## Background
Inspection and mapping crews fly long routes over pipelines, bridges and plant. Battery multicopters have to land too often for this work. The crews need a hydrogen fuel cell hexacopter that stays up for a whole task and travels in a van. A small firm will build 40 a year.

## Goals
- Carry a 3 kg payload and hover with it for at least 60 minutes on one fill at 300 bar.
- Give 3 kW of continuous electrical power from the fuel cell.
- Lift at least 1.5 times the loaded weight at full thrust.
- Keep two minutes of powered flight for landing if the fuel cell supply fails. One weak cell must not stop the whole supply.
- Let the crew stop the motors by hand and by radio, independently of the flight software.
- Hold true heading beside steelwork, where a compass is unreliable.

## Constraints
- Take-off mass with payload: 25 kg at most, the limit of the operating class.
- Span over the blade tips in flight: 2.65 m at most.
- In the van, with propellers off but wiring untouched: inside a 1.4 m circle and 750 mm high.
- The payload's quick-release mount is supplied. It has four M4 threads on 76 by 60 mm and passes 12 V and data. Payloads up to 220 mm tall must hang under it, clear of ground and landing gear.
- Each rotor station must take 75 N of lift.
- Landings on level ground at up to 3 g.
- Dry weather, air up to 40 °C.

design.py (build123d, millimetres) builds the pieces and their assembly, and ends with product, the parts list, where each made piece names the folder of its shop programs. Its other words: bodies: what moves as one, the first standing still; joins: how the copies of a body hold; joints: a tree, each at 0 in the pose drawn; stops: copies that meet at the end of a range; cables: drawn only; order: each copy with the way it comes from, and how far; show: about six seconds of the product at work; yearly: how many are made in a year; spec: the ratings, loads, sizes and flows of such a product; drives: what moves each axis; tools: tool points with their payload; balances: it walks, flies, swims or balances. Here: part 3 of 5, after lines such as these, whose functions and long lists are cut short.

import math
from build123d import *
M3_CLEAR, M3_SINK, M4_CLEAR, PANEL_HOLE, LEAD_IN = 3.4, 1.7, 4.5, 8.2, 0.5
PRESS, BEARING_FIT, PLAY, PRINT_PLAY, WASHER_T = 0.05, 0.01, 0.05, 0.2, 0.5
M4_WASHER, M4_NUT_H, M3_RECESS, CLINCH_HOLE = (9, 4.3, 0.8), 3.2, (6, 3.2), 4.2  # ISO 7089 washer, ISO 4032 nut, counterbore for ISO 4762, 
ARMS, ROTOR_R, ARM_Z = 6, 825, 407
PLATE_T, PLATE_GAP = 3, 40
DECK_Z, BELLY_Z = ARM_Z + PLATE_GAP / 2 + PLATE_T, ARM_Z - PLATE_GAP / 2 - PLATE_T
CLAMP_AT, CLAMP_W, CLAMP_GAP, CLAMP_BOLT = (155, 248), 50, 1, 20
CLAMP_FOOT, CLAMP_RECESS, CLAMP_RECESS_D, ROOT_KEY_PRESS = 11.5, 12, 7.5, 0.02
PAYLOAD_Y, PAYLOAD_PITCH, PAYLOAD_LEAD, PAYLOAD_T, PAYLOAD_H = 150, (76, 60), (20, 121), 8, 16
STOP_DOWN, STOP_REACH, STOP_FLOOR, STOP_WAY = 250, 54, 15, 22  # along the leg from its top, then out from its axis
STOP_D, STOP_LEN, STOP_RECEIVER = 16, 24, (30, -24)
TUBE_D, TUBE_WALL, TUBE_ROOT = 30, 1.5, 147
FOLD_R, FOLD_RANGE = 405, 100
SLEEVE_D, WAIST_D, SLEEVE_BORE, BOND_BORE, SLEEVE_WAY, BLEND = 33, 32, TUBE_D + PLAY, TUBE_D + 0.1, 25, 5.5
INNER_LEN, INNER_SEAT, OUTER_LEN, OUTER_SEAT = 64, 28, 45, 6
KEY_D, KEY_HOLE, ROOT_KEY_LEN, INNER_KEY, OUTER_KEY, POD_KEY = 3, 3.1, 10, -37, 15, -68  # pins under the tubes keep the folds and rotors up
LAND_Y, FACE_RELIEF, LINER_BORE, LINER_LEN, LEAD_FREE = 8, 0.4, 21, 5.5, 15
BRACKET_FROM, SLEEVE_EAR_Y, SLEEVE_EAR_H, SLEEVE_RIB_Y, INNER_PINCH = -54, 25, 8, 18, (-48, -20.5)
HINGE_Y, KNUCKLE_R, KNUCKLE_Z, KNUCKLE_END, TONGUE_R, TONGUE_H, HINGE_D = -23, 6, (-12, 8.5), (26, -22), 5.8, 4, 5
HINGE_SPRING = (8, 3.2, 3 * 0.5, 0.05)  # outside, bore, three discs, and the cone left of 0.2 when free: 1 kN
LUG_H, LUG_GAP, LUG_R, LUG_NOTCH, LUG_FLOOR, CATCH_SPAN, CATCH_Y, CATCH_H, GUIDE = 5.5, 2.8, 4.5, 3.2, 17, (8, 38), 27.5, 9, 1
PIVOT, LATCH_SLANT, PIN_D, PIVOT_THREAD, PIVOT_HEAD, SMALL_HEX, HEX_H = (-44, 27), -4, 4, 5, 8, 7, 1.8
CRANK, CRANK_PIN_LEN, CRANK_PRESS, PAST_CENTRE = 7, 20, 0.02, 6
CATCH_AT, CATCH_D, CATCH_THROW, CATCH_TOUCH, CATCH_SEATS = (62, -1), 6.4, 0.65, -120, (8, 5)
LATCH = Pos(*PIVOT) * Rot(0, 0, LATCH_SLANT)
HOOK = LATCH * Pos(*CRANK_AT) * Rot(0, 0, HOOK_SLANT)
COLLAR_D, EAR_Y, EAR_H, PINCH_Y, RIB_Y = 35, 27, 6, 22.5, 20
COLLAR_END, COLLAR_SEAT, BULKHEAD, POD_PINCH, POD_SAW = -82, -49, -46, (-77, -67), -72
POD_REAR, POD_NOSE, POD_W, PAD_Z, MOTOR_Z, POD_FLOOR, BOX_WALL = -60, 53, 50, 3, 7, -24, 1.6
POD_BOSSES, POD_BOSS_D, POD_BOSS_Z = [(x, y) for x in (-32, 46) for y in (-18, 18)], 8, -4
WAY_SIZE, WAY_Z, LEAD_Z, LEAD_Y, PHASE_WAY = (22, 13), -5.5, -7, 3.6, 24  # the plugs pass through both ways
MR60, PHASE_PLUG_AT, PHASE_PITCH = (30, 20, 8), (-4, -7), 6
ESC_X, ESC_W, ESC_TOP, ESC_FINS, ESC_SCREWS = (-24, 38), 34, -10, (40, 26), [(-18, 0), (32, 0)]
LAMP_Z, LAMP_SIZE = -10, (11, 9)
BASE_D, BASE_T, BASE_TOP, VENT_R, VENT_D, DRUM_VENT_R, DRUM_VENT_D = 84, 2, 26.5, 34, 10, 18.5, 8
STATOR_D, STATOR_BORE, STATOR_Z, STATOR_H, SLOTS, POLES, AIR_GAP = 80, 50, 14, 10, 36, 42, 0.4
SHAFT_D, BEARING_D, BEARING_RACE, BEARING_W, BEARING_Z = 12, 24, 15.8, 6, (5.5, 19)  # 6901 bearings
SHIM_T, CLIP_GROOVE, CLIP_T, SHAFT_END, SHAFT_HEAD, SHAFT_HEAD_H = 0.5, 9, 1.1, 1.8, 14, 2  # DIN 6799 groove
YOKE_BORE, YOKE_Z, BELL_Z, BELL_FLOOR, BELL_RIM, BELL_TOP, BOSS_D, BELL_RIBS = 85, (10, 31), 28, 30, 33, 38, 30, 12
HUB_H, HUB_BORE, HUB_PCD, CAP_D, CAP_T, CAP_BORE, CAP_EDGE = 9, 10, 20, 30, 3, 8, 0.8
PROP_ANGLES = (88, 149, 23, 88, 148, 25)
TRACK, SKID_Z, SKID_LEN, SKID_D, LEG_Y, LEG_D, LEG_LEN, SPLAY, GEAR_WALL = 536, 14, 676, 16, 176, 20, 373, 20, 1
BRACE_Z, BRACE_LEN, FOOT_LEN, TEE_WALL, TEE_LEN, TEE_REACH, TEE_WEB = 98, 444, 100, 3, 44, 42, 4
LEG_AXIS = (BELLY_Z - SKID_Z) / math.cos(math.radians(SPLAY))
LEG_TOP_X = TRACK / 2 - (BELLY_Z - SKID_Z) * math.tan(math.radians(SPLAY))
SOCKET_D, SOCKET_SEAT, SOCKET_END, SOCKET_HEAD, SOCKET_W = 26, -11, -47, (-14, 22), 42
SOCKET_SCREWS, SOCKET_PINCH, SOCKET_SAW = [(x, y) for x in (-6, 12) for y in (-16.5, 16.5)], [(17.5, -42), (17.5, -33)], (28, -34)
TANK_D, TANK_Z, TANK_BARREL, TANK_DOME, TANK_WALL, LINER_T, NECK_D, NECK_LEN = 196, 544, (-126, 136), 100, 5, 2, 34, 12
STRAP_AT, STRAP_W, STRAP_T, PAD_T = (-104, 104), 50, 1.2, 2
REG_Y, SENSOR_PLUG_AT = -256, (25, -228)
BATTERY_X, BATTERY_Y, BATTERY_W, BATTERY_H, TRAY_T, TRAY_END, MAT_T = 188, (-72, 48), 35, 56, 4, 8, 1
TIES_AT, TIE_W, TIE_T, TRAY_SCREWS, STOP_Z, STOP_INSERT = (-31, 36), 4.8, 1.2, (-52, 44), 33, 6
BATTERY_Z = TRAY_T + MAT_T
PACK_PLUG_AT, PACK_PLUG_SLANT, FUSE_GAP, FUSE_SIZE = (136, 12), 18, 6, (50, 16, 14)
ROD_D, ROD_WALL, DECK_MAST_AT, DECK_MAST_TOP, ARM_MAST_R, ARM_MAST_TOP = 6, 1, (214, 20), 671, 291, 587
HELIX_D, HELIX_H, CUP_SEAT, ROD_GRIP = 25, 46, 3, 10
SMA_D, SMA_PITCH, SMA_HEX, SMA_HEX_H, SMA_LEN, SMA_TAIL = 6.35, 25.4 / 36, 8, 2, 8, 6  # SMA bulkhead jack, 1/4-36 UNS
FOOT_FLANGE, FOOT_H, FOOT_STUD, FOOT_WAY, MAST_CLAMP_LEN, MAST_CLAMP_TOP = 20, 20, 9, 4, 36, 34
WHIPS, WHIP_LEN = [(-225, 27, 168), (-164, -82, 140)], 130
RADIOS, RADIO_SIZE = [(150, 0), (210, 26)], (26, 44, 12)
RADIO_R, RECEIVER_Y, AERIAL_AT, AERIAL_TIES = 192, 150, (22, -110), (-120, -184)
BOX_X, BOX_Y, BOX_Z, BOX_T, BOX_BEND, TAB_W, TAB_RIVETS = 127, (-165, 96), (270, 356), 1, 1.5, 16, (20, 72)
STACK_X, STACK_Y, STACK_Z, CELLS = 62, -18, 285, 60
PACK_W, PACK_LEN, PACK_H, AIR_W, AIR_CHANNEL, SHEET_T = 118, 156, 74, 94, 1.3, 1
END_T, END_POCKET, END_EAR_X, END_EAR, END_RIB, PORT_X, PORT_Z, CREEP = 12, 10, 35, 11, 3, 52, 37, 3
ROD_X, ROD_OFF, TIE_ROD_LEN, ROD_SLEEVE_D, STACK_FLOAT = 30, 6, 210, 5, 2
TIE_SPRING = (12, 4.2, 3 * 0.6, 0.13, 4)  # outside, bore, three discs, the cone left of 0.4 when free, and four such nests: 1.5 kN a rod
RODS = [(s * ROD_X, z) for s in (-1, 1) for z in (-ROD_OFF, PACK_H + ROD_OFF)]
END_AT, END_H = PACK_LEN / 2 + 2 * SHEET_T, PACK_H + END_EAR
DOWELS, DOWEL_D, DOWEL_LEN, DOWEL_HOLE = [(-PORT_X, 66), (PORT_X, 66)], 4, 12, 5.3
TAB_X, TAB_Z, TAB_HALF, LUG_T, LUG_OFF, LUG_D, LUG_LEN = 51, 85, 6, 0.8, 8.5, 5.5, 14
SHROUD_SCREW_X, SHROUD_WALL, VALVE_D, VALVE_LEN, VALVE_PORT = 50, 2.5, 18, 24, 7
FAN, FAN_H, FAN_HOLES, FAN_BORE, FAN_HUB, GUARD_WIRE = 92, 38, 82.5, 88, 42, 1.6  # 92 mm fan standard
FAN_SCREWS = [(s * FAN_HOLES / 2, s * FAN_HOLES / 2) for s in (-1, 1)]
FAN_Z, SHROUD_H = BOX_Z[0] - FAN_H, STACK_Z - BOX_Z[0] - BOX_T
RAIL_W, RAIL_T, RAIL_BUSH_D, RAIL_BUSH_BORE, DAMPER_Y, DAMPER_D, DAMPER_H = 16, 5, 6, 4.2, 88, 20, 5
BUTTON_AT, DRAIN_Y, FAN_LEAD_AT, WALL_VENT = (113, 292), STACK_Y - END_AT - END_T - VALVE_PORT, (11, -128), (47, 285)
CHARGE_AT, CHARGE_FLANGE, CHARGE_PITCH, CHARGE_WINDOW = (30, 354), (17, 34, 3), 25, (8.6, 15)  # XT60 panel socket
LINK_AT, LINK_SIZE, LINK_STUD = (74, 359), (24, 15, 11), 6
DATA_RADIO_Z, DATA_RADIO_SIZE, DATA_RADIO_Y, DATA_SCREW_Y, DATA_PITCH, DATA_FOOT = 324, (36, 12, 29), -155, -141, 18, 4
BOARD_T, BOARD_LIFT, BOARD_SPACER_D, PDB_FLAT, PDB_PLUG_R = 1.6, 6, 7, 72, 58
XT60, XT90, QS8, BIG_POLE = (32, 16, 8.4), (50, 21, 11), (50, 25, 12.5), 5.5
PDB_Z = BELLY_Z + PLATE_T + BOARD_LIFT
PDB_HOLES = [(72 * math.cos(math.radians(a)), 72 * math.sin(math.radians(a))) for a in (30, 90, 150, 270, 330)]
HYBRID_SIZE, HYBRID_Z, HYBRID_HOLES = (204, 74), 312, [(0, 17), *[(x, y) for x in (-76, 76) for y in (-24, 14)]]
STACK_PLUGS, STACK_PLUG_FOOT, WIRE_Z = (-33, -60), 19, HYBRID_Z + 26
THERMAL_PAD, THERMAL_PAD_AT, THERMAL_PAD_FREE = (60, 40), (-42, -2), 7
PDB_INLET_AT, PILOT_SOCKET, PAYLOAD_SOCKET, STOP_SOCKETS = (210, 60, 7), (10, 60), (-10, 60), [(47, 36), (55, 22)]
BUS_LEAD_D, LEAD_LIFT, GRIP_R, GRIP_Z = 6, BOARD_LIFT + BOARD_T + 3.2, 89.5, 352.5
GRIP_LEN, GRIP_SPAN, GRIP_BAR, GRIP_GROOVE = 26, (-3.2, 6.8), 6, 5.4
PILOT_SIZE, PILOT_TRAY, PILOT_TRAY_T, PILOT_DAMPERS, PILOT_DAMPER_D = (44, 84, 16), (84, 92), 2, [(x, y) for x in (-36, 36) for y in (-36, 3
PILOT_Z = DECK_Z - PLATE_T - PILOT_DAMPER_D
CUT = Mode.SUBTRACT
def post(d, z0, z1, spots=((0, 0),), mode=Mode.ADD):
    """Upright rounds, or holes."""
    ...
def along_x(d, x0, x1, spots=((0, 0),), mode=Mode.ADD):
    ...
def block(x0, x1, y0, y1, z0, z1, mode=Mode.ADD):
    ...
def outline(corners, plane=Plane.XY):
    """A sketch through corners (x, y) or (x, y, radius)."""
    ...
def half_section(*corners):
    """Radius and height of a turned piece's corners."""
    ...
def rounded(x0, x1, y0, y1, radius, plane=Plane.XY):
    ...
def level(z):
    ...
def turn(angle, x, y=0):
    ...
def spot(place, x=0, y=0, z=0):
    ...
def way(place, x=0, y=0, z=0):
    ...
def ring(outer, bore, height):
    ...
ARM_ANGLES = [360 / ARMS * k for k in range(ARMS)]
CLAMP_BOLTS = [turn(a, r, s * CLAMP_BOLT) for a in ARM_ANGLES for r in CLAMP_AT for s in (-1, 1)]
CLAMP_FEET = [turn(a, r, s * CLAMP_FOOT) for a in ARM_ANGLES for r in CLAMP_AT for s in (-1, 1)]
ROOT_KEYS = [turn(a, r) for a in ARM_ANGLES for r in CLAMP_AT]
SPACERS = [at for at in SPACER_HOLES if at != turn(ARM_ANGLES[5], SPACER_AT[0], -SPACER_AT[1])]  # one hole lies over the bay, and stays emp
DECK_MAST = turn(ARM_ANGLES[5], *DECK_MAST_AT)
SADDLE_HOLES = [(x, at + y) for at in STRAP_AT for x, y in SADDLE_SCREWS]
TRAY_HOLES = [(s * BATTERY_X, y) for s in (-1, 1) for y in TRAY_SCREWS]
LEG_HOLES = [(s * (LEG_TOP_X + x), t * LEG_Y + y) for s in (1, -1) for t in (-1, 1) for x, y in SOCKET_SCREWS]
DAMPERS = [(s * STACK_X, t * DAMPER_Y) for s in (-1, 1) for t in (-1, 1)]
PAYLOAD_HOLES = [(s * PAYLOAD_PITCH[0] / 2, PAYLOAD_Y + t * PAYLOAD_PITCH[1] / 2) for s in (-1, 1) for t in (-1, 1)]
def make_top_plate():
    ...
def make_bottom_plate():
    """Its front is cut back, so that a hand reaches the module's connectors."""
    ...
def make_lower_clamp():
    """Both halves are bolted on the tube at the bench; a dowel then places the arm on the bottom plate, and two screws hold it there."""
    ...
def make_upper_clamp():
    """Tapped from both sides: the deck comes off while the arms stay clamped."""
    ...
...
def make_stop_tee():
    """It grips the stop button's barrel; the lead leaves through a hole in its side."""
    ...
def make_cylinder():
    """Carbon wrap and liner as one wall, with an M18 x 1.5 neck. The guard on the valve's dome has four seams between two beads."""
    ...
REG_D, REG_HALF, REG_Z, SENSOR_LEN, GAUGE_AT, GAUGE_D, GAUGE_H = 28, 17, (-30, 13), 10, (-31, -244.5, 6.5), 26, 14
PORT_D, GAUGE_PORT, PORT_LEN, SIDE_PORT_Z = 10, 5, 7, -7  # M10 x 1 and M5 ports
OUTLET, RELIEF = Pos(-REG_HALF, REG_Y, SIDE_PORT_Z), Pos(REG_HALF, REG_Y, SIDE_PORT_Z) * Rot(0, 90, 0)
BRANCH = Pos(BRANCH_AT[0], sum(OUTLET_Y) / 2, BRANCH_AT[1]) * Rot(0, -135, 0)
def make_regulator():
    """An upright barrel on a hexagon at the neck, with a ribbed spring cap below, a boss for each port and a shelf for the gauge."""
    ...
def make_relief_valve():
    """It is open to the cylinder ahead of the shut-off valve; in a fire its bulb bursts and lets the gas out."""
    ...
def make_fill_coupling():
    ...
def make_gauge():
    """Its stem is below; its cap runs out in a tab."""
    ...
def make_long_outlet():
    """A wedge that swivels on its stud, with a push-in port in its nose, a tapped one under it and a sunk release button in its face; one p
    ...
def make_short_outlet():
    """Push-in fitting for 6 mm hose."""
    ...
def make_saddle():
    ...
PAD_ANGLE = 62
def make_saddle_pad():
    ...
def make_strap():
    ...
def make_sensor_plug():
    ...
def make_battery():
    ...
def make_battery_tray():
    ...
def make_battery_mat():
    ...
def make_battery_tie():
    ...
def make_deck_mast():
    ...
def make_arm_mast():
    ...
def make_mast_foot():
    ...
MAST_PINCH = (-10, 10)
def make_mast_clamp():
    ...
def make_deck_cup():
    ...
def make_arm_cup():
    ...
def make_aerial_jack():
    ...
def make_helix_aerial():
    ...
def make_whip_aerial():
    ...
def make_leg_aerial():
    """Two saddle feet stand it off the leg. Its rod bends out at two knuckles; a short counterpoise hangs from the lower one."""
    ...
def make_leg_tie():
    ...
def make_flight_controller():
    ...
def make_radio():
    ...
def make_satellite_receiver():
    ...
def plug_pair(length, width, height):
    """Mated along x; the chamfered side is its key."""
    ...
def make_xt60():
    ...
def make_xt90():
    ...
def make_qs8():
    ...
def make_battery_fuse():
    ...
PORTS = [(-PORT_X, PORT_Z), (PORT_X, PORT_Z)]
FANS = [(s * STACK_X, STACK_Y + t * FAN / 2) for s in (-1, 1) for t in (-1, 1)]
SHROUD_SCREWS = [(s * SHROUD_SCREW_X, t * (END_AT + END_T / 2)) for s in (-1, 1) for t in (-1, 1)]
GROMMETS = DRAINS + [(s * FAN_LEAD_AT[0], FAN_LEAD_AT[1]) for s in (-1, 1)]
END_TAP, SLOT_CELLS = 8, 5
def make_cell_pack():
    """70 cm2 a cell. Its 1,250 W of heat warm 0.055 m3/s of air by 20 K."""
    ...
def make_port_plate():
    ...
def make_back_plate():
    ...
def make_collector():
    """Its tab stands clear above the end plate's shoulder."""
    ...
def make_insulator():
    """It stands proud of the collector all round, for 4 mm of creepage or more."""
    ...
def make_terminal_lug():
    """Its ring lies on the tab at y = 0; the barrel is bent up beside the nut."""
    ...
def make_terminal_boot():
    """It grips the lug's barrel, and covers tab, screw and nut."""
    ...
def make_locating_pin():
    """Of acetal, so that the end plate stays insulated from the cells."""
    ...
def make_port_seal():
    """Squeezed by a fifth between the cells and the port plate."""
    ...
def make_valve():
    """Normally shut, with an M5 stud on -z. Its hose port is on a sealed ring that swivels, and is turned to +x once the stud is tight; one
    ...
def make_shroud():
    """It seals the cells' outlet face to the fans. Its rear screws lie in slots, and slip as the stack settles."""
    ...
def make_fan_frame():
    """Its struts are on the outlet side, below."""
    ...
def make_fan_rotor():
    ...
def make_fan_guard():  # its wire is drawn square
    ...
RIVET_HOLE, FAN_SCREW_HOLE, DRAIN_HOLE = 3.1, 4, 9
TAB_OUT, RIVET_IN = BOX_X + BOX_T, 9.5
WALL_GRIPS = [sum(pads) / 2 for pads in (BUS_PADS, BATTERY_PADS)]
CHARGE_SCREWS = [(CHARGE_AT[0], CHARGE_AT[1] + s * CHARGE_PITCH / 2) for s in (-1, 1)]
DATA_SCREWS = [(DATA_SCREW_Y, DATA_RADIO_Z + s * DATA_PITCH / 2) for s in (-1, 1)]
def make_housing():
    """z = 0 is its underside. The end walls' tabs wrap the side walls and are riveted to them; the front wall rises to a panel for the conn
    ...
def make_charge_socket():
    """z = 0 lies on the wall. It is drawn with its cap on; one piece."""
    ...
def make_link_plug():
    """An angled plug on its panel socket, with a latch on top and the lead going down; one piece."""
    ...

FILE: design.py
def make_data_radio():
    """It stands out from the side wall at x = 0, on a foot behind the wall's tab."""
    long, thick, high = DATA_RADIO_SIZE
    foot = DATA_SCREW_Y - DATA_RADIO_Y
    with BuildPart() as part:
        extrude(outline([(BOX_T + 0.5, -high / 2), (long, -high / 2, 5), (long, high / 2, 5), (BOX_T + 0.5, high / 2)], Plane.XZ), thick / 2, both=True)
        chamfer(part.faces().sort_by(Axis.Y)[0].edges(), 1.2)
        block(BOX_T + 0.5, DATA_FOOT, 0, foot, -high / 2, high / 2)
        block(0, DATA_FOOT, thick / 2 + 0.3, foot + 6, -high / 2, high / 2)
        along_x(M3_CLEAR, 0, DATA_FOOT, [(foot, s * DATA_PITCH / 2) for s in (-1, 1)], CUT)
    return part.part


RAIL_SCREWS = [STACK_Y + t * (END_AT + END_T / 2) for t in (-1, 1)]
RAIL_BUSH_H = RAIL_T + 0.1


def make_support_rail():
    """The back plate hangs in the slot: the stack's length may differ by 2 either way, and its springs can draw it up."""
    with BuildPart() as part:
        extrude(rounded(-RAIL_W / 2, RAIL_W / 2, RAIL_SCREWS[0] - RAIL_W / 2, DAMPER_Y + RAIL_W / 2, 5), RAIL_T)
        post(M4_CLEAR + 0.5, 0, RAIL_T, [(0, y) for y in (-DAMPER_Y, DAMPER_Y, RAIL_SCREWS[0])], CUT)
        with BuildSketch():
            with Locations((0, RAIL_SCREWS[1])):
                SlotCenterToCenter(2 * STACK_FLOAT, RAIL_BUSH_D + 0.3, rotation=90)
        extrude(amount=RAIL_T, mode=CUT)
    return part.part


def rail_bush_profile():
    return [(RAIL_BUSH_D / 2, 0), (RAIL_BUSH_D / 2, RAIL_BUSH_H), (6, RAIL_BUSH_H), (6, RAIL_BUSH_H + 1)]


def make_rail_bush():
    """The screw tightens on it and leaves the rail free."""
    with BuildPart() as part:
        revolve(half_section((RAIL_BUSH_BORE / 2, 0), *rail_bush_profile(), (RAIL_BUSH_BORE / 2, RAIL_BUSH_H + 1)))
    return part.part


def make_module_damper():
    """One on each side of the plate, squeezed by the bolt until their sleeves meet: the rubber is only ever pressed, and the module rings at 150 Hz, twice the blade rate."""
    spigot = PANEL_HOLE / 2
    with BuildPart() as part:
        revolve(half_section((2.1, -PLATE_T / 2), (spigot, -PLATE_T / 2), (spigot, 0), (DAMPER_D / 2, 0), (DAMPER_D / 2, DAMPER_H), (2.1, DAMPER_H)))
    return part.part


def bobbin(d, thread, stud):
    with BuildPart() as part:
        revolve(half_section((0, -stud), (thread / 2, -stud), (thread / 2, 0), (d / 2, 0), (d / 2, d), (thread / 2, d), (thread / 2, d + stud), (0, d + stud)))
    return part.part


def make_grommet():
    seat, rim = DRAIN_HOLE / 2, DRAIN_HOLE / 2 + 1.5
    with BuildPart() as part:
        revolve(half_section((3, -1.5), (rim, -1.5, 1), (rim, 0), (seat, 0), (seat, BOX_T), (rim, BOX_T), (rim, BOX_T + 1.5, 1), (3, BOX_T + 1.5)))
    return part.part


def make_start_button():
    with BuildPart() as part:
        revolve(half_section((0, -14), (3.2, -14), (3.2, -FOOT_STUD), (4, -FOOT_STUD), (4, 0), (5.75, 0), (5.75, 1), (3, 1.8), (2.6, 1.8), (2.6, 4, 0.5), (0, 4)))
        block(-2.5, 2.5, -0.3, 0.3, -19, -14)
    return part.part


# ---------------------------------------------------------------- standard parts
def key_socket(across, top, depth):
    with BuildSketch(level(top - depth)) as sketch:
        RegularPolygon(across / 2, 6, major_radius=False)
    return sketch.sketch


def screw(d, length, head, key):
    """head: the corners of its half section, from the shank up."""
    with BuildPart() as part:
        revolve(half_section((0, -length), (0.38 * d, -length), (d / 2, 0.12 * d - length), *head, (0, head[-1][1])))
        extrude(key_socket(key, head[-1][1], 0.35 * d), d, mode=CUT)
    return part.part


def cap_screw(d, length):
    head = {3: 5.5, 4: 7}[d] / 2
    return screw(d, length, [(d / 2, 0), (head, 0), (head, 0.9 * d), (0.9 * head, d)], d / 2 + 1)


def button_screw(d, length):
    return screw(d, length, [(d / 2, 0), (0.95 * d, 0), (0.95 * d, 0.08 * d), (0.8 * d, 0.33 * d), (0.45 * d, 0.55 * d)], d / 2 + 0.3)


def hex_bolt(d, across, head, length):
    with BuildPart() as part:
        revolve(half_section((0, -length), (0.38 * d, -length), (d / 2, 0.12 * d - length), (d / 2, 0), (0, 0)))
        extrude(key_socket(across, head, head), head)
    return part.part


def sunk_screw(length):
    return screw(3, length, [(1.5, -1.86), (3.36, 0)], 2)


def tapping_screw(length):
    return screw(3.5, length, [(1.75, 0), (3.3, 0), (3.3, 1.7), (2.25, 2.9)], 2)


def nut(d, across, height, collar=0):
    with BuildPart() as part:
        extrude(key_socket(across, height, height), height)
        if collar:
            post(0.92 * across, height, height + collar)
        post(d, 0, height + collar, mode=CUT)
    return part.part


def dowel(d, length):
    with BuildPart() as part:
        post(d, 0, length)
        chamfer(part.edges().filter_by(GeomType.CIRCLE), 0.1 * d)
    return part.part


def grooved_pin(length):
    with BuildPart() as part:
        revolve(half_section((0, -length), (KEY_D / 2 - 0.3, -length), (KEY_D / 2, 0.6 - length), (KEY_D / 2, 0), (2.6, 0), (2.6, 1.7, 1.4), (0, 1.7)))
    return part.part


def set_screw(length):
    return screw(3, length, [(1.5, 0)], 1.5)


def disc_springs(outer, bore, thickness, cone, count=1):
    """Count nests of discs face to face, each with the cone that it has when fitted."""
    step = thickness + cone
    with BuildPart() as part:
        for k in range(count):
            inner, rim = (k * step, k * step + cone) if (count - k) % 2 == 0 else (k * step + cone, k * step)
            edge = [(bore / 2, inner), (bore / 2 + 0.2, inner), (outer / 2 - 0.2, rim), (outer / 2, rim)]
            revolve(half_section(*edge, *[(r, z + thickness) for r, z in edge[::-1]]))
    return part.part


def e_clip(groove, outer, thickness):
    with BuildPart() as part:
        post(outer, 0, thickness)
        post(groove, 0, thickness, mode=CUT)
        block(0, outer, -0.42 * groove, 0.42 * groove, 0, thickness, CUT)
    return part.part


def insert(length):
    with BuildPart() as part:
        post(5, -length, 0)
        post(4, -length, 0, mode=CUT)
    return part.part


def clinch_nut():
    with BuildPart() as part:
        post(6.35, 0, 1.5)
        post(CLINCH_HOLE, -0.9, 0)
        post(3, -0.9, 1.5, mode=CUT)
    return part.part


def rivet(grip):
    with BuildPart() as part:
        revolve(half_section((0, -grip - 1.5), (1.5, -grip - 1.5), (2.4, -grip), (1.5, -grip), (1.5, 0), (2.6, 0), (1.5, 1.6), (0, 1.6)))
    return part.part


def threaded_rod(length):
    with BuildPart() as part:
        post(4, -length, 0)
    return part.part


# ---------------------------------------------------------------- places
OVER, OUTWARD = Rot(180, 0, 0), Rot(0, 90, 0)
FORWARD, AFT = Rot(90, 0, 0), Rot(-90, 0, 0)
ARM = [Rot(0, 0, a) * Pos(0, 0, ARM_Z) for a in ARM_ANGLES]
FOLD = [a * Pos(FOLD_R) for a in ARM]
POD = [a * Pos(ROTOR_R) for a in ARM]
ROTOR = [p * Rot(0, 0, blade - a) for p, blade, a in zip(POD, PROP_ANGLES, ARM_ANGLES)]
LEG = [Pos(s * LEG_TOP_X, t * LEG_Y, BELLY_Z) * Rot(0, 0, 90 - 90 * s) * Rot(0, -SPLAY, 0) for s in (1, -1) for t in (-1, 1)]
SKID_TEES = [leg * Location(Plane(origin=(0, 0, -LEG_AXIS), x_dir=(0, 0, 1), z_dir=(0, 1, 0))) for leg in LEG]
BRACE_TEES = [leg * Pos(0, 0, (BRACE_Z - BELLY_Z) / math.cos(math.radians(SPLAY))) * Rot(0, 0, 180) for leg in LEG]
STOP_HOLD = LEG[1] * Pos(0, 0, -STOP_DOWN)
MAST_BOLTS = [ARM[3] * Pos(ARM_MAST_R + x, -PINCH_Y) for x in MAST_PINCH]
TEE_BOLTS = [(place * Pos(x, 0, z) * AFT) for places, kind in ((SKID_TEES, SKID_TEE), (BRACE_TEES, BRACE_TEE), ([STOP_HOLD], STOP_TEE)) for place in places for x, z in tee_bolts(*kind)]
STACK = [Pos(s * STACK_X, STACK_Y, STACK_Z) for s in (-1, 1)]
ENDS = [stack * Rot(0, 0, a) for stack in STACK for a in (180, 0)]
TERMINALS = [end * Pos(TAB_X, END_AT - SHEET_T, TAB_Z) for end in ENDS]
TIE_ENDS = [end * Pos(x, END_AT + END_T, z) * AFT for end in ENDS for x, z in RODS]
VALVES = [stack * Pos(s * side * PORT_X, -END_AT - END_T, PORT_Z) * FORWARD * Rot(0, 0, -90 * side) for stack, s in zip(STACK, (-1, 1)) for side in (-1, 1)]
TANK, SADDLE = Pos(0, 0, TANK_Z), [Pos(0, y, DECK_Z) for y in STRAP_AT]
TRAY = [Pos(s * BATTERY_X, 0, DECK_Z) for s in (-1, 1)]
HYBRID = Location(Plane(origin=(0, BOX_Y[0] + BOX_T + BOARD_LIFT, HYBRID_Z), x_dir=(-1, 0, 0), z_dir=(0, 1, 0)))
BOARD_POSTS = [Pos(x, y, PDB_Z) for x, y in PDB_HOLES] + [HYBRID * Pos(x, y) for x, y in HYBRID_HOLES]
RIVETS = [Pos(s * TAB_OUT, y, BOX_Z[0] + z) * Rot(0, 90 * s, 0) for s in (-1, 1) for y in (BOX_Y[0] + RIVET_IN, BOX_Y[1] - RIVET_IN) for z in TAB_RIVETS]
ARM_MAST = ARM[3] * Pos(ARM_MAST_R)
*RADIO, STOP_RADIO = [Rot(0, 0, a) * Pos(RADIO_R, y, BELLY_Z + PLATE_T) for a, y in (*RADIOS, STOP_RECEIVER)]
HELIX_SEATS = [Pos(*DECK_MAST, DECK_MAST_TOP - HELIX_H), Pos(-ARM_MAST_R, 0, ARM_MAST_TOP - HELIX_H)]
BUS_PLUG = Location(Plane(origin=(-146, -65, 287), x_dir=(0, -0.96, -0.28), z_dir=(-1, 0, 0)))
BATTERY_PLUG = Location(Plane(origin=(-124, -178, 278), x_dir=(0.94, 0, -0.34), z_dir=(0, -1, 0)))
PACK_PLUGS = [Pos(s * PACK_PLUG_AT[0], PACK_PLUG_AT[1], DECK_Z + XT90[2] / 2) * Rot(0, 0, s * PACK_PLUG_SLANT) * Rot(0, 90 + 90 * s, 0) * Pos(0, 0, -XT90[2] / 2) for s in (-1, 1)]
FUSE = Pos(*spot(PACK_PLUGS[1], XT90[0] + FUSE_GAP + FUSE_SIZE[0] / 2, -BIG_POLE)[:2], DECK_Z) * Rot(0, 0, PACK_PLUG_SLANT)
GRIPS = [Rot(0, 0, PDB_INLET_AT[0]) * Pos(GRIP_R, 0, BELLY_Z + PLATE_T + LEAD_LIFT),
         *[Location(Plane(origin=(x, BOX_Y[0] + BOX_T + LEAD_LIFT, GRIP_Z), x_dir=(0, 0, 1), z_dir=(0, 1, 0))) for x in WALL_GRIPS]]
CLINCHES = [Pos(x, BOX_Y[0], z) * FORWARD for x, z in CHARGE_SCREWS] + [Pos(BOX_X, y, z) * OUTWARD for y, z in DATA_SCREWS]
TRIMS = [Rot(0, 0, a) * Pos(0, 0, z) for a, z in ((150, BELLY_Z), (210, BELLY_Z), (30, DECK_Z - PLATE_T), (210, DECK_Z - PLATE_T), (30, BELLY_Z))]

if __name__ == "__main__":
    lower_clamp, upper_clamp, spacer, board_spacer = make_lower_clamp(), make_upper_clamp(), make_plate_spacer(), make_board_spacer()
    window_trim, grip_base, grip_bar, catch, port_seal = make_window_trim(), make_grip_base(), make_grip_bar(), make_catch(), make_port_seal()
    inner_tube, outer_tube, inner_sleeve, outer_sleeve = make_inner_tube(), make_outer_tube(), make_inner_sleeve(), make_outer_sleeve()
    bush, hinge_pin, pivot, lever, hook, safety_pin = make_hinge_bush(), make_hinge_pin(), make_lever_pivot(), make_latch_lever(), make_latch_hook(), make_safety_pin()
    mount, controller_box, controller, lamp = make_motor_mount(), make_controller_box(), make_speed_controller(), make_lamp()
    base, bearing_spacer, stator, winding, magnets = make_stator_base(), make_bearing_spacer(), make_stator(), make_winding(), make_magnet_ring()
    bell, shaft, hub_cap, propeller_cw, propeller_ccw = make_bell(), make_motor_shaft(), make_hub_cap(), make_propeller_cw(), make_propeller_ccw()
    socket, leg, skid, brace, skid_sleeve, skid_tee, brace_tee = make_leg_socket(), make_leg(), make_skid(), make_brace(), make_skid_sleeve(), make_skid_tee(), make_brace_tee()
    saddle, saddle_pad, strap, battery, battery_tray, battery_tie = make_saddle(), make_saddle_pad(), make_strap(), make_battery(), make_battery_tray(), make_battery_tie()
    battery_mat, grommet = make_battery_mat(), make_grommet()
    pack, port_plate, back_plate, collector, insulator = make_cell_pack(), make_port_plate(), make_back_plate(), make_collector(), make_insulator()
    locating_pin, valve, shroud, fan_frame, fan_rotor, rail = make_locating_pin(), make_valve(), make_shroud(), make_fan_frame(), make_fan_rotor(), make_support_rail()
    fan_guard, rail_bush, lug, boot, tie_spring, rod_sleeve = make_fan_guard(), make_rail_bush(), make_terminal_lug(), make_terminal_boot(), disc_springs(*TIE_SPRING), ring(ROD_SLEEVE_D, 4, 2 * END_AT - STACK_FLOAT)
    helix, jack, whip, leg_tie, radio, xt60, xt90, qs8 = make_helix_aerial(), make_aerial_jack(), make_whip_aerial(), make_leg_tie(), make_radio(), make_xt60(), make_xt90(), make_qs8()
    outer_ring, inner_ring, shim = ring(BEARING_D, BEARING_RACE + 0.1, BEARING_W), ring(BEARING_RACE, SHAFT_D, BEARING_W), ring(18, SHAFT_D + 0.1, SHIM_T)
    m3x10, m3x12, m3x14, m4x16, m4x30, washer = *[cap_screw(3, length) for length in (10, 12, 14)], cap_screw(4, 16), hex_bolt(4, 7, 2.8, 30), ring(7, 3.2, WASHER_T)
    m3x6_button, m3x8_button, m3x14_button, m3x16_button, m3x25_button = [button_screw(3, length) for length in (6, 8, 14, 16, 25)]
    m4x6, m4x10, m4x12, m3x8_sunk, m3x12_sunk, m3x20_sunk, fan_screw = *[button_screw(4, length) for length in (6, 10, 12)], sunk_screw(8), sunk_screw(12), sunk_screw(20), tapping_screw(50)
    m3_nut, m4_nut, m4_plain_nut, m4_washer, sma_nut, m8_nut = nut(3, 5.5, 2.4, 1.6), nut(4, 7, M4_NUT_H, 1.8), nut(4, 7, M4_NUT_H), ring(*M4_WASHER), nut(SMA_D, SMA_HEX, SMA_HEX_H), nut(8, 13, 4)
    crank_pin, root_key, tube_key, catch_screw, shaft_clip = dowel(PIN_D, CRANK_PIN_LEN), dowel(KEY_D, ROOT_KEY_LEN), grooved_pin(5), set_screw(LOCK_LEN), e_clip(CLIP_GROOVE, 18.5, CLIP_T)
    hinge_spring, clinch, liner, inner_spacer, mr60 = disc_springs(*HINGE_SPRING), clinch_nut(), make_fold_liner(), make_inner_spacer(), plug_pair(*MR60)
    long_insert, short_insert, tab_rivet, tie_rod = insert(8), insert(STOP_INSERT), rivet(2 * BOX_T), threaded_rod(TIE_ROD_LEN)
    module_damper, pilot_damper = make_module_damper(), bobbin(PILOT_DAMPER_D, 3, 8)
    under_deck, on_belly, rail_z, shim_t = DECK_Z - PLATE_T, BELLY_Z + PLATE_T, STACK_Z + END_H, M4_WASHER[2]
    spring_top, rear_ends = shim_t + (TIE_SPRING[2] + TIE_SPRING[3]) * TIE_SPRING[4], TIE_ENDS[4:8] + TIE_ENDS[12:]
    assembly = Compound(children=[
        Pos(0, 0, BELLY_Z) * make_bottom_plate(),  # Bottom plate-1
        Pos(0, 0, under_deck) * make_top_plate(),  # Top plate-1
        *[place * window_trim for place in TRIMS],  # Window trim
        Rot(0, 0, ARM_ANGLES[4]) * Pos(0, 0, under_deck) * make_eye_trim(),  # Eye trim-1
        *[a * Pos(r) * OVER * lower_clamp for a in ARM for r in CLAMP_AT],  # Lower clamp
        *[a * Pos(r) * upper_clamp for a in ARM for r in CLAMP_AT],  # Upper clamp
        *[Pos(x, y, on_belly + CLAMP_RECESS) * OVER * m4x16 for x, y in CLAMP_BOLTS],  # Root bolt
        *[Pos(x, y, BELLY_Z) * root_key for x, y in ROOT_KEYS],  # Root dowel
        *[Pos(x, y, BELLY_Z) * OVER * m4x10 for x, y in CLAMP_FEET],  # Foot screw
        *[Pos(x, y, DECK_Z) * m4x10 for x, y in CLAMP_BOLTS],  # Root screw
        *[Pos(x, y, on_belly) * spacer for x, y in SPACERS],  # Plate spacer
        *[Pos(x, y, DECK_Z) * m3x8_button for x, y in SPACERS],  # Deck screw
        *[Pos(x, y, BELLY_Z) * OVER * m3x8_sunk for x, y in SPACERS],  # Belly screw
        *[a * Pos(TUBE_ROOT) * OUTWARD * inner_tube for a in ARM],  # Inner tube
        *[f * inner_sleeve for f in FOLD],  # Inner sleeve
        *[f * outer_sleeve for f in FOLD],  # Outer sleeve
        *[f * Pos(OUTER_SEAT) * OUTWARD * outer_tube for f in FOLD],  # Outer tube
        *[f * Pos(*INNER_PINCH, PINCH_SEAT) * m3x12 for f in FOLD],  # Sleeve screw
        *[f * Pos(0, HINGE_Y) * side * Pos(0, 0, TONGUE_H) * bush for f in FOLD for side in (Pos(), OVER)],  # Hinge bush
        *[f * Pos(0, HINGE_Y) * hinge_pin for f in FOLD],  # Hinge pin
        *[f * Pos(0, HINGE_Y, HINGE_SEAT) * OVER * hinge_spring for f in FOLD],  # Hinge spring
        *[f * Pos(0, HINGE_Y, HINGE_SCREW_Z) * OVER * m3x8_button for f in FOLD],  # Hinge screw
        *[f * Pos(x) * OUTWARD * liner for f in FOLD for x in (-LEAD_IN - LINER_LEN, LEAD_IN)],  # Fold liner
        *[place * Pos(x, 0, -d / 2) * OVER * tube_key for f, p in zip(FOLD, POD) for place, x, d in ((f, INNER_KEY, SLEEVE_D), (f, OUTER_KEY, SLEEVE_D), (p, POD_KEY, COLLAR_D))],  # Tube pin
        *[f * LATCH * lever for f in FOLD],  # Latch lever
        *[f * HOOK * hook for f in FOLD],  # Latch hook
        *[f * HOOK * Pos(0, 0, -CRANK_PIN_LEN / 2) * crank_pin for f in FOLD],  # Crank pin
        *[f * LATCH * side * pivot for f in FOLD for side in (Pos(), OVER)],  # Lever pivot
        *[f * LATCH * Pos(*CATCH_AT) * Rot(0, 0, CATCH_TOUCH) * OVER * catch for f in FOLD],  # Catch
        *[f * Pos(CATCH[0] - (CATCH_SEATS[0] - PLAY) / 2 - LOCK_LEN, CATCH[1], LOCK_Z) * Rot(0, -90, 0) * catch_screw for f in FOLD],  # Catch screw
        *[f * Pos(*SAFETY, LUG_H) * safety_pin for f in FOLD],  # Safety pin
        *[p * mount for p in POD],  # Motor mount
        *[p * Pos(x, -PINCH_Y, EAR_H) * m3x12 for p in POD for x in POD_PINCH],  # Collar screw
        *[p * controller_box for p in POD],  # Controller box
        *[p * Pos(x, y, POD_BOSS_Z - 3) * OVER * m3x10 for p in POD for x, y in POD_BOSSES],  # Box screw
        *[p * controller for p in POD],  # Speed controller
        *[p * Pos(x, y, POD_FLOOR) * OVER * m3x6_button for p in POD for x, y in ESC_SCREWS],  # Controller screw
        *[p * Pos(*PHASE_PLUG_AT, ESC_TOP) * mr60 for p in POD],  # Phase plug
        *[p * Pos(POD_NOSE, 0, LAMP_Z) * lamp for p in POD],  # Lamp
        *[p * base for p in POD],  # Stator base
        *[p * Pos(x, y, PAD_Z) * OVER * m4x10 for p in POD for x, y in MOTOR_SCREWS],  # Motor screw
        *[p * Pos(0, 0, STATOR_Z) * stator for p in POD],  # Stator
        *[p * Pos(0, 0, STATOR_Z) * winding for p in POD],  # Winding
        *[p * Pos(0, 0, z) * outer_ring for p in POD for z in BEARING_Z],  # Bearing outer ring
        *[r * Pos(0, 0, z) * inner_ring for r in ROTOR for z in BEARING_Z],  # Bearing inner ring
        *[p * Pos(0, 0, BEARING_Z[0] + BEARING_W) * bearing_spacer for p in POD],  # Bearing spacer
        *[r * Pos(0, 0, BEARING_Z[0] + BEARING_W) * inner_spacer for r in ROTOR],  # Inner spacer
        *[r * shaft for r in ROTOR],  # Motor shaft
        *[r * Pos(0, 0, CLIP_Z) * shim for r in ROTOR],  # Shaft shim
        *[r * Pos(0, 0, CLIP_Z - CLIP_T) * shaft_clip for r in ROTOR],  # Shaft clip
        *[r * bell for r in ROTOR],  # Bell
        *[r * magnets for r in ROTOR],  # Magnet ring
        *[r * Pos(0, 0, BELL_TOP) * propeller_cw for r in ROTOR[0::2]],  # Propeller CW
        *[r * Pos(0, 0, BELL_TOP) * propeller_ccw for r in ROTOR[1::2]],  # Propeller CCW
        *[r * Pos(0, 0, BELL_TOP + HUB_H) * hub_cap for r in ROTOR],  # Hub cap
        *[r * Pos(x, y, BELL_TOP + HUB_H + CAP_T) * m3x20_sunk for r in ROTOR for x, y in HUB_SCREWS],  # Hub screw
        *[place * socket for place in LEG],  # Leg socket
        *[Pos(x, y, on_belly) * m4x10 for x, y in LEG_HOLES],  # Socket screw
        *[place * Pos(x, EAR_H, z) * AFT * m3x12 for place in LEG for x, z in SOCKET_PINCH],  # Leg screw
        *[place * Pos(0, 0, SOCKET_SEAT - LEG_LEN) * leg for place in LEG],  # Leg
        *[place * skid_tee for place in SKID_TEES],  # Skid tee
        *[place * brace_tee for place in BRACE_TEES],  # Brace tee
        *[place * side * Pos(0, 0, TEE_WEB) * washer for side in (Pos(), OVER) for place in TEE_BOLTS],  # Tee washer
        *[place * Pos(0, 0, TEE_WEB + WASHER_T) * m3x14 for place in TEE_BOLTS],  # Tee bolt
        *[place * OVER * Pos(0, 0, TEE_WEB + WASHER_T) * m3_nut for place in TEE_BOLTS],  # Tee nut
        *[Pos(-BRACE_LEN / 2, t * LEG_Y, BRACE_Z) * OUTWARD * brace for t in (-1, 1)],  # Brace
        *[Pos(s * TRACK / 2, -SKID_LEN / 2, SKID_Z) * AFT * skid for s in (1, -1)],  # Skid
        *[Pos(s * TRACK / 2, y, SKID_Z) * AFT * skid_sleeve for s in (1, -1) for y in (-SKID_LEN / 2, SKID_LEN / 2 - FOOT_LEN)],  # Skid sleeve
        *[place * saddle for place in SADDLE],  # Saddle
        *[Pos(x, y, DECK_Z) * OVER * long_insert for x, y in SADDLE_HOLES],  # Saddle insert
        *[Pos(x, y, under_deck) * OVER * m4x10 for x, y in SADDLE_HOLES],  # Saddle screw
        *[Pos(0, y, TANK_Z) * Rot(0, 90 - PAD_ANGLE / 2, 0) * saddle_pad for y in STRAP_AT],  # Saddle pad
        *[place * strap for place in SADDLE],  # Strap
        TANK * make_cylinder(),  # Cylinder-1
        TANK * make_regulator(),  # Regulator-1
        TANK * Pos(0, REG_Y, REG_Z[1]) * make_fill_coupling(),  # Fill coupling-1
        TANK * Pos(*GAUGE_AT) * make_gauge(),  # Gauge-1
        TANK * OUTLET * make_long_outlet(),  # Long outlet-1
        TANK * OUTLET * BRANCH * make_short_outlet(),  # Short outlet-1
        TANK * RELIEF * make_relief_valve(),  # Relief valve-1
        Pos(*SENSOR_PLUG_AT, DECK_Z) * make_sensor_plug(),  # Sensor plug-1
        STOP_HOLD * make_stop_tee(),  # Stop tee-1
        STOP_HOLD * Pos(STOP_REACH) * OUTWARD * make_stop_button(),  # Stop button-1
        STOP_RADIO * radio,  # Stop receiver-1
        Pos(0, PAYLOAD_Y, BELLY_Z) * make_payload_mount(),  # Payload mount-1
        *[Pos(x, y, on_belly) * m4x10 for x, y in PAYLOAD_HOLES],  # Payload screw
        *[place * battery_tray for place in TRAY],  # Battery tray
        *[Pos(x, y, DECK_Z + TRAY_T - 0.2) * m3x12_sunk for x, y in TRAY_HOLES],  # Tray screw
        *[Pos(x, y, under_deck) * OVER * m3_nut for x, y in TRAY_HOLES],  # Tray nut
        *[place * Pos(0, BATTERY_Y[0] - TRAY_END, STOP_Z) * FORWARD * short_insert for place in TRAY],  # Stop insert
        *[place * Pos(0, BATTERY_Y[0] - TRAY_END, STOP_Z) * FORWARD * m4x6 for place in TRAY],  # Stop screw
        *[place * Pos(0, 0, TRAY_T) * battery_mat for place in TRAY],  # Battery mat
        *[place * Pos(0, 0, BATTERY_Z) * battery for place in TRAY],  # Battery
        *[place * Pos(0, y) * battery_tie for place in TRAY for y in TIES_AT],  # Battery tie
        Pos(*DECK_MAST, DECK_Z) * make_mast_foot(),  # Mast foot-1
        *[Pos(x, y, under_deck) * OVER * m8_nut for x, y in (DECK_MAST, SENSOR_PLUG_AT)],  # Panel nut
        Pos(*DECK_MAST, DECK_Z + FOOT_H - ROD_GRIP) * make_deck_mast(),  # Deck mast-1
        HELIX_SEATS[0] * make_deck_cup(),  # Deck cup-1
        ARM_MAST * make_mast_clamp(),  # Mast clamp-1
        *[place * side * Pos(0, 0, TEE_WEB) * washer for side in (Pos(), OVER) for place in MAST_BOLTS],  # Mast washer
        *[place * Pos(0, 0, TEE_WEB + WASHER_T) * m3x14 for place in MAST_BOLTS],  # Mast bolt
        *[place * OVER * Pos(0, 0, TEE_WEB + WASHER_T) * m3_nut for place in MAST_BOLTS],  # Mast nut
        ARM_MAST * Pos(0, 0, MAST_CLAMP_TOP - ROD_GRIP) * make_arm_mast(),  # Arm mast-1
        HELIX_SEATS[1] * make_arm_cup(),  # Arm cup-1
        *[place * jack for place in HELIX_SEATS],  # Aerial jack
        *[place * helix for place in HELIX_SEATS],  # Helix aerial
        *[Pos(x, y, BELLY_Z) * Rot(0, 0, a) * whip for x, y, a in WHIPS],  # Whip aerial
        *[Pos(x, y, on_belly) * sma_nut for x, y, a in WHIPS],  # Aerial nut
        LEG[0] * Pos(AERIAL_AT[0], 0, AERIAL_AT[1]) * make_leg_aerial(),  # Leg aerial-1
        *[LEG[0] * Pos(0, 0, z) * leg_tie for z in AERIAL_TIES],  # Leg tie
        *[place * radio for place in RADIO],  # Radio
        Pos(0, RECEIVER_Y, on_belly) * make_satellite_receiver(),  # Satellite receiver-1
        Pos(0, 0, PILOT_Z - PILOT_TRAY_T) * make_pilot_tray(),  # Pilot tray-1
        *[Pos(x, y, PILOT_Z) * pilot_damper for x, y in PILOT_DAMPERS],  # Pilot damper
        *[Pos(x, y, z) * side * m3_nut for z, side in ((PILOT_Z - PILOT_TRAY_T, OVER), (DECK_Z, Pos())) for x, y in PILOT_DAMPERS],  # Pilot nut
        Pos(0, 0, PILOT_Z) * make_flight_controller(),  # Flight controller-1
        Pos(0, 0, PDB_Z) * make_distribution_board(),  # Distribution board-1
        HYBRID * make_hybrid_board(),  # Hybrid board-1
        HYBRID * Pos(*THERMAL_PAD_AT, -BOARD_LIFT) * make_thermal_pad(),  # Thermal pad-1
        *[place * Pos(0, 0, -BOARD_LIFT) * board_spacer for place in BOARD_POSTS],  # Board spacer
        *[place * Pos(0, 0, -BOARD_LIFT - PLATE_T) * OVER * m3x16_button for place in BOARD_POSTS[:len(PDB_HOLES)]],  # Board screw
        *[place * Pos(0, 0, -BOARD_LIFT - BOX_T) * OVER * m3x14_button for place in BOARD_POSTS[len(PDB_HOLES):]],  # Wall screw
        *[place * Pos(0, 0, BOARD_T) * m3_nut for place in BOARD_POSTS],  # Board nut
        *[Rot(0, 0, a) * Pos(PDB_PLUG_R, 0, PDB_Z + BOARD_T) * xt60 for a in ARM_ANGLES],  # Arm plug
        *[HYBRID * Pos(x, STACK_PLUG_FOOT, BOARD_T) * Rot(0, 0, 90) * xt60 for x in STACK_PLUGS],  # Stack plug
        *[place * grip_base for place in GRIPS],  # Grip base
        *[place * grip_bar for place in GRIPS],  # Grip bar
        *[place * Pos(0, 0, -LEAD_LIFT - wall) * OVER * m3x25_button for place, wall in zip(GRIPS, (PLATE_T, BOX_T, BOX_T))],  # Grip screw
        *[place * Pos(0, 0, GRIP_BAR) * washer for place in GRIPS],  # Grip washer
        *[place * Pos(0, 0, GRIP_BAR + WASHER_T) * m3_nut for place in GRIPS],  # Grip nut
        *[place * xt90 for place in PACK_PLUGS],  # Pack plug
        FUSE * make_battery_fuse(),  # Battery fuse-1
        *[place * qs8 for place in (BUS_PLUG, BATTERY_PLUG)],  # Main plug
        *[place * pack for place in STACK],  # Cell pack
        *[place * Pos(0, END_AT) * port_plate for place in ENDS[0::2]],  # Port plate
        *[place * Pos(0, END_AT) * back_plate for place in ENDS[1::2]],  # Back plate
        *[place * Pos(0, END_AT - SHEET_T) * FORWARD * collector for place in ENDS],  # Collector
        *[place * Pos(0, END_AT) * FORWARD * insulator for place in ENDS],  # Insulator
        *[place * Pos(x, END_AT - SHEET_T - DOWEL_LEN / 2, z) * AFT * locating_pin for place in ENDS for x, z in DOWELS],  # Locating pin
        *[place * Pos(x, END_AT - SHEET_T, z) * AFT * port_seal for place in ENDS[0::2] for x, z in PORTS],  # Port seal
        *[place * Pos(x, TIE_ROD_LEN - END_AT - END_T - 8, z) * AFT * tie_rod for place in STACK for x, z in RODS],  # Tie rod
        *[place * Pos(x, STACK_FLOAT / 2 - END_AT, z) * AFT * rod_sleeve for place in STACK for x, z in RODS],  # Rod sleeve
        *[place * m4_washer for place in TIE_ENDS],  # Tie washer
        *[place * Pos(0, 0, shim_t) * tie_spring for place in rear_ends],  # Tie spring
        *[place * Pos(0, 0, spring_top) * m4_washer for place in rear_ends],  # Spring washer
        *[place * Pos(0, 0, shim_t + spring_top * (j // len(RODS) % 2)) * m4_nut for j, place in enumerate(TIE_ENDS)],  # Tie nut
        *[place * Pos(0, -SHEET_T) * FORWARD * m4x10 for place in TERMINALS],  # Terminal screw
        *[place * lug for place in TERMINALS],  # Terminal lug
        *[place * Pos(0, LUG_T) * AFT * m4_nut for place in TERMINALS],  # Terminal nut
        *[place * boot for place in TERMINALS],  # Terminal boot
        *[place * valve for place in VALVES[0::2]],  # Inlet valve
        *[place * valve for place in VALVES[1::2]],  # Purge valve
        *[place * Pos(0, 0, -SHROUD_H) * shroud for place in STACK],  # Shroud
        *[place * Pos(x, y, -5) * OVER * m3x12 for place in STACK for x, y in SHROUD_SCREWS],  # Shroud screw
        *[Pos(x, y, FAN_Z) * fan_frame for x, y in FANS],  # Fan frame
        *[Pos(x, y, FAN_Z) * fan_rotor for x, y in FANS],  # Fan rotor
        *[Pos(x, y, FAN_Z - GUARD_WIRE) * fan_guard for x, y in FANS],  # Fan guard
        *[Pos(x + u, y + v, FAN_Z - GUARD_WIRE) * OVER * fan_screw for x, y in FANS for u, v in FAN_SCREWS],  # Fan screw
        Pos(0, 0, BOX_Z[0]) * make_housing(),  # Housing-1
        *[place * tab_rivet for place in RIVETS],  # Rivet

        *[Pos(x, y, BOX_Z[0]) * grommet for x, y in GROMMETS],  # Grommet
        Pos(BUTTON_AT[0], BOX_Y[0], BUTTON_AT[1]) * FORWARD * make_start_button(),  # Start button-1
        *[Pos(x, BOX_Y[0] + BOX_T, z) * AFT * m8_nut for x, z in (BUTTON_AT, LINK_AT)],  # Button nut
        *[place * OVER * Pos(0, 0, BOX_T) * clinch for place in CLINCHES],  # Clinch nut
        Pos(CHARGE_AT[0], BOX_Y[0], CHARGE_AT[1]) * FORWARD * make_charge_socket(),  # Charge socket-1
        Pos(LINK_AT[0], BOX_Y[0], LINK_AT[1]) * FORWARD * make_link_plug(),  # Link plug-1
        Pos(BOX_X, DATA_RADIO_Y, DATA_RADIO_Z) * make_data_radio(),  # Data radio-1
        *[place * Pos(0, 0, t) * m3x8_button for place, t in zip(CLINCHES, 2 * [CHARGE_FLANGE[2]] + 2 * [DATA_FOOT])],  # Panel screw
        *[Pos(s * STACK_X, 0, rail_z) * rail for s in (-1, 1)],  # Support rail
        *[Pos(s * STACK_X, RAIL_SCREWS[1], rail_z) * rail_bush for s in (-1, 1)],  # Rail bush
        *[Pos(s * STACK_X, y, rail_z + z) * m4x12 for s in (-1, 1) for y, z in zip(RAIL_SCREWS, (RAIL_T, RAIL_BUSH_H + 1))],  # Rail screw
        *[Pos(x, y, rail_z) * OVER * m4x30 for x, y in DAMPERS],  # Hanger bolt
        *[Pos(x, y, rail_z + RAIL_T) * m4_washer for x, y in DAMPERS],  # Hanger washer
        *[Pos(x, y, rail_z + RAIL_T + shim_t) * m4_plain_nut for x, y in DAMPERS],  # Hanger nut
        *[Pos(x, y, z) * side * module_damper for z, side in ((BELLY_Z, OVER), (on_belly, Pos())) for x, y in DAMPERS],  # Module damper
        *[Pos(x, y, on_belly + DAMPER_H) * m4_nut for x, y in DAMPERS],  # Damper nut
    ])

# ---------------------------------------------------------------- product
ANODISED, CARBON, NYLON, STEEL, RUBBER = "black anodised", "#1b1c1f plastic", "#17181a plastic", "stainless steel", "black rubber"
LAMINATE, AL, HARD_AL = "phenolic laminate", "aluminium 6061-T6", "aluminium 7075-T6"
CARBON_DENSITY = 0.00155
UP, DOWN, FRONT, BACK = (0, 0, 1), (0, 0, -1), (0, -1, 0), (0, 1, 0)


def made(name, material, finish, **more):
    return {name: {"folder": name.lower().replace(" ", "_"), "material": material, "finish": finish, **more}}


def bought(name, what, finish=None, **more):
    return {name: {"bought": what, **({"finish": finish} if finish else {}), **more}}


def carbon_tube(name, d, wall, length, more=""):
    """Roll-wrapped, and bought cut to length."""
    return bought(name, f"carbon fibre tube {d} x {d - 2 * wall:g} x {length}{more}", CARBON, material="carbon fibre", grams=round(CARBON_DENSITY * math.pi * (d - wall) * wall * length, 1))


def thread(male, d, start, end, pitch=None):
    return {"male": male, "d": d, "pitch": pitch or {3: 0.5, 4: 0.7, 5: 0.8}[d], "from": start, "to": end}


def tapped(d, spots, z0, z1):
    return [thread(False, d, (x, y, z0), (x, y, z1)) for x, y in spots]


def end_threads(ported):
    return (tapped(4, [(0, END_T / 2)], END_H, END_H - END_TAP) + tapped(3, [(s * SHROUD_SCREW_X, END_T / 2) for s in (-1, 1)], 0, END_TAP)
            + [thread(False, 5, (x, END_T, z), (x, 0, z)) for x, z in PORTS if ported])


def port_thread(place, d):
    return thread(False, d, spot(place), spot(place, z=-PORT_LEN - 2), 1 if d == PORT_D else None)


def studs(d, height, length):
    return [thread(True, d, (0, 0, 0), (0, 0, -length)), thread(True, d, (0, 0, height), (0, 0, height + length))]


def of(name, k, each=1):
    """The copies that belong to arm, leg or stack k."""
    return [f"{name}-{k * each + j + 1}" for j in range(each)]


def one(name, k):
    return f"{name}-{k + 1}"


def every(name, count):
    return of(name, 0, count)


def put(copies, side=None, travel=30, **more):
    step = {"put": [copies] if isinstance(copies, str) else copies, **more}
    return {**step, "from": side, "travel": travel} if side else step


def group(name, *steps):
    return {"group": name, "steps": list(steps)}


def propeller_of(k):
    return one("Propeller CCW" if k % 2 else "Propeller CW", k // 2)


def lead(d, finish, corners, place=Pos(), body="frame", bend=None):
    """A cable from corner to corner, with each corner rounded."""
    points = [Vector(spot(place, *c)) for c in corners]
    runs = [b - a for a, b in zip(points, points[1:])]
    ways = [r.normalized() for r in runs]
    wants = [0] + [(bend or 3.5 * d) * math.tan(math.radians(u.get_angle(v)) / 2) for u, v in zip(ways, ways[1:])] + [0]
    fits = [min(1, (r.length - 0.5) / (a + b + 1e-6)) for r, a, b in zip(runs, wants, wants[1:])]
    through = [(points[0], ways[0])]
    for k in range(1, len(runs)):
        reach = wants[k] * min(fits[k - 1], fits[k])
        through += [(points[k] - ways[k - 1] * reach, ways[k - 1]), (points[k] + ways[k] * reach, ways[k])]
    through.append((points[-1], ways[-1]))
    return {"d": d, "finish": finish, "through": [[body, tuple(p), tuple(w)] for p, w in through]}


RED, BLACK, PALE = "#a8201c rubber", "black rubber", "#d8d8d4 plastic"


def twin(corners, apart, place=Pos(), body="frame"):
    """A red and a black lead side by side."""
    return [lead(1.4, finish, [tuple(Vector(c) + Vector(apart) * side) for c in corners], place, body) for finish, side in ((RED, 1), (BLACK, -1))]


COIL_FROM, COIL_TO, COIL_TURNS, COIL_R = TUBE_ROOT + 15, FOLD_R - 2 * LEAD_FREE, 3, 9


def loose_coil(place, y, z):
    """Turns inside the inner tube, which give the 50 mm that the fold draws."""
    steps, rate = 4 * COIL_TURNS, math.tau * COIL_TURNS / (COIL_TO - COIL_FROM)
    turned = [turn(90 * j, y, z) for j in range(steps)]
    return [["frame", spot(place, COIL_FROM + (COIL_TO - COIL_FROM) * j / steps, u, v), way(place, *Vector(1, -rate * v, rate * u).normalized())] for j, (u, v) in enumerate(turned) if j]


def arm_leads(k):
    """Power pair and signal lead through both tubes, each in braid where it crosses the fold; then the motor's phases, whose loop lets the box come down 70 mm, and the lamp."""
    body, out, leads, high = f"arm {k + 1}", way(ARM[k], 1), [], PILOT_Z + 4 - ARM_Z
    from_pilot = [(PILOT_SIZE[0] / 2 / abs(math.cos(math.radians(ARM_ANGLES[k]))), 0, high), (65, 0, high), (135, 0, COIL_R)]
    for d, finish, y, z in ((4, RED, LEAD_Y, LEAD_Z), (4, BLACK, -LEAD_Y, LEAD_Z), (2.5, PALE, 0, COIL_R - 1)):
        cable = lead(d, finish, ([(PDB_PLUG_R + XT60[0], y, z)] if y else from_pilot) + [(COIL_FROM - 5, y, z)], ARM[k])
        cable["through"] += [*loose_coil(ARM[k], y, z), ["frame", spot(ARM[k], COIL_TO + 5, y, z), out], ["frame", spot(FOLD[k], -LEAD_FREE, y, z), out], [body, spot(FOLD[k], LEAD_FREE, y, z), out],
                             [body, spot(POD[k], BULKHEAD, y, LEAD_Z if y else LEAD_Z / 2), out], [body, spot(POD[k], ESC_X[0], y, ESC_TOP - (3 if y else 1.5)), out]]
        leads.append(cable)
    (x, y), pole = PHASE_PLUG_AT, ESC_TOP + MR60[2] / 2
    for j in (-1, 0, 1):
        lane, z, down = 10.5 + 3 * j, pole + 2.6 * j, (VENT_R + 1, 2.6 * j)
        leads.append(lead(2.5, BLACK, [(*down, STATOR_Z - 2.5), (*down, z), (VENT_R - 14, lane, z), (x - 12, lane, z), (x - 12, y + j * PHASE_PITCH, pole), (x, y + j * PHASE_PITCH, pole)], POD[k], body, 7.6))
    return leads + twin([(ESC_X[1], 0, LAMP_Z - 3), (POD_NOSE - BOX_WALL - 3, 0, LAMP_Z - 3)], (0, 1, 0), POD[k], body)


BOARD_Y, PLUG_TOP = BOX_Y[0] + BOX_T + BOARD_LIFT + BOARD_T, HYBRID_Z + STACK_PLUG_FOOT + XT60[0]
PLUG_Y, WIRE_Y, TAB_LEVEL, SIGNAL_Z = BOARD_Y + XT60[2] / 2, BOX_Y[0] + BOX_T + LEAD_LIFT, STACK_Z + TAB_Z, PILOT_Z + 4
VALVE_X = (STACK_X - PORT_X, STACK_X + PORT_X)


def plug_ends(place, side):
    """Two points in line with one pole at each end of a main plug."""
    return [spot(place, x, side * BIG_POLE, QS8[2] / 2) for x in (-22, 0, QS8[0], QS8[0] + 22)]


def pack_poles(place, side):
    return [spot(place, x, side * BIG_POLE, XT90[2] / 2) for x in (-18, 0, XT90[0], XT90[0] + 18)]


def pack_leads():
    """Each pack to its plug, and the fused link between the two plugs."""
    leads = []
    for place, s in zip(PACK_PLUGS, (-1, 1)):
        red, black = pack_poles(place, 1), pack_poles(place, -1)
        leads += [lead(5, RED, [(s * 197, BATTERY_Y[1], 443), (s * 207, 78, 443), (s * 203, 80, 474), (s * 156, 76, 470), (s * 150, 46, 440), (red[0][0], red[0][1], 436), red[1]]),
                  lead(5, BLACK, [(s * 178, BATTERY_Y[1], 447), (s * 178, 68, 447), (s * 160, 66, 453), (s * 163, 14, 448), black[0], black[1]])]
    inner, outer = [spot(FUSE, s * FUSE_SIZE[0] / 2, 0, FUSE_SIZE[2] / 2 - 2 * s) for s in (-1, 1)]
    return leads + [lead(5, RED, [*pack_poles(PACK_PLUGS[0], 1)[2:], spot(FUSE, -FUSE_SIZE[0] / 2 - 18, 0, 9), inner]), lead(5, BLACK, [outer, pack_poles(PACK_PLUGS[1], -1)[2]])]
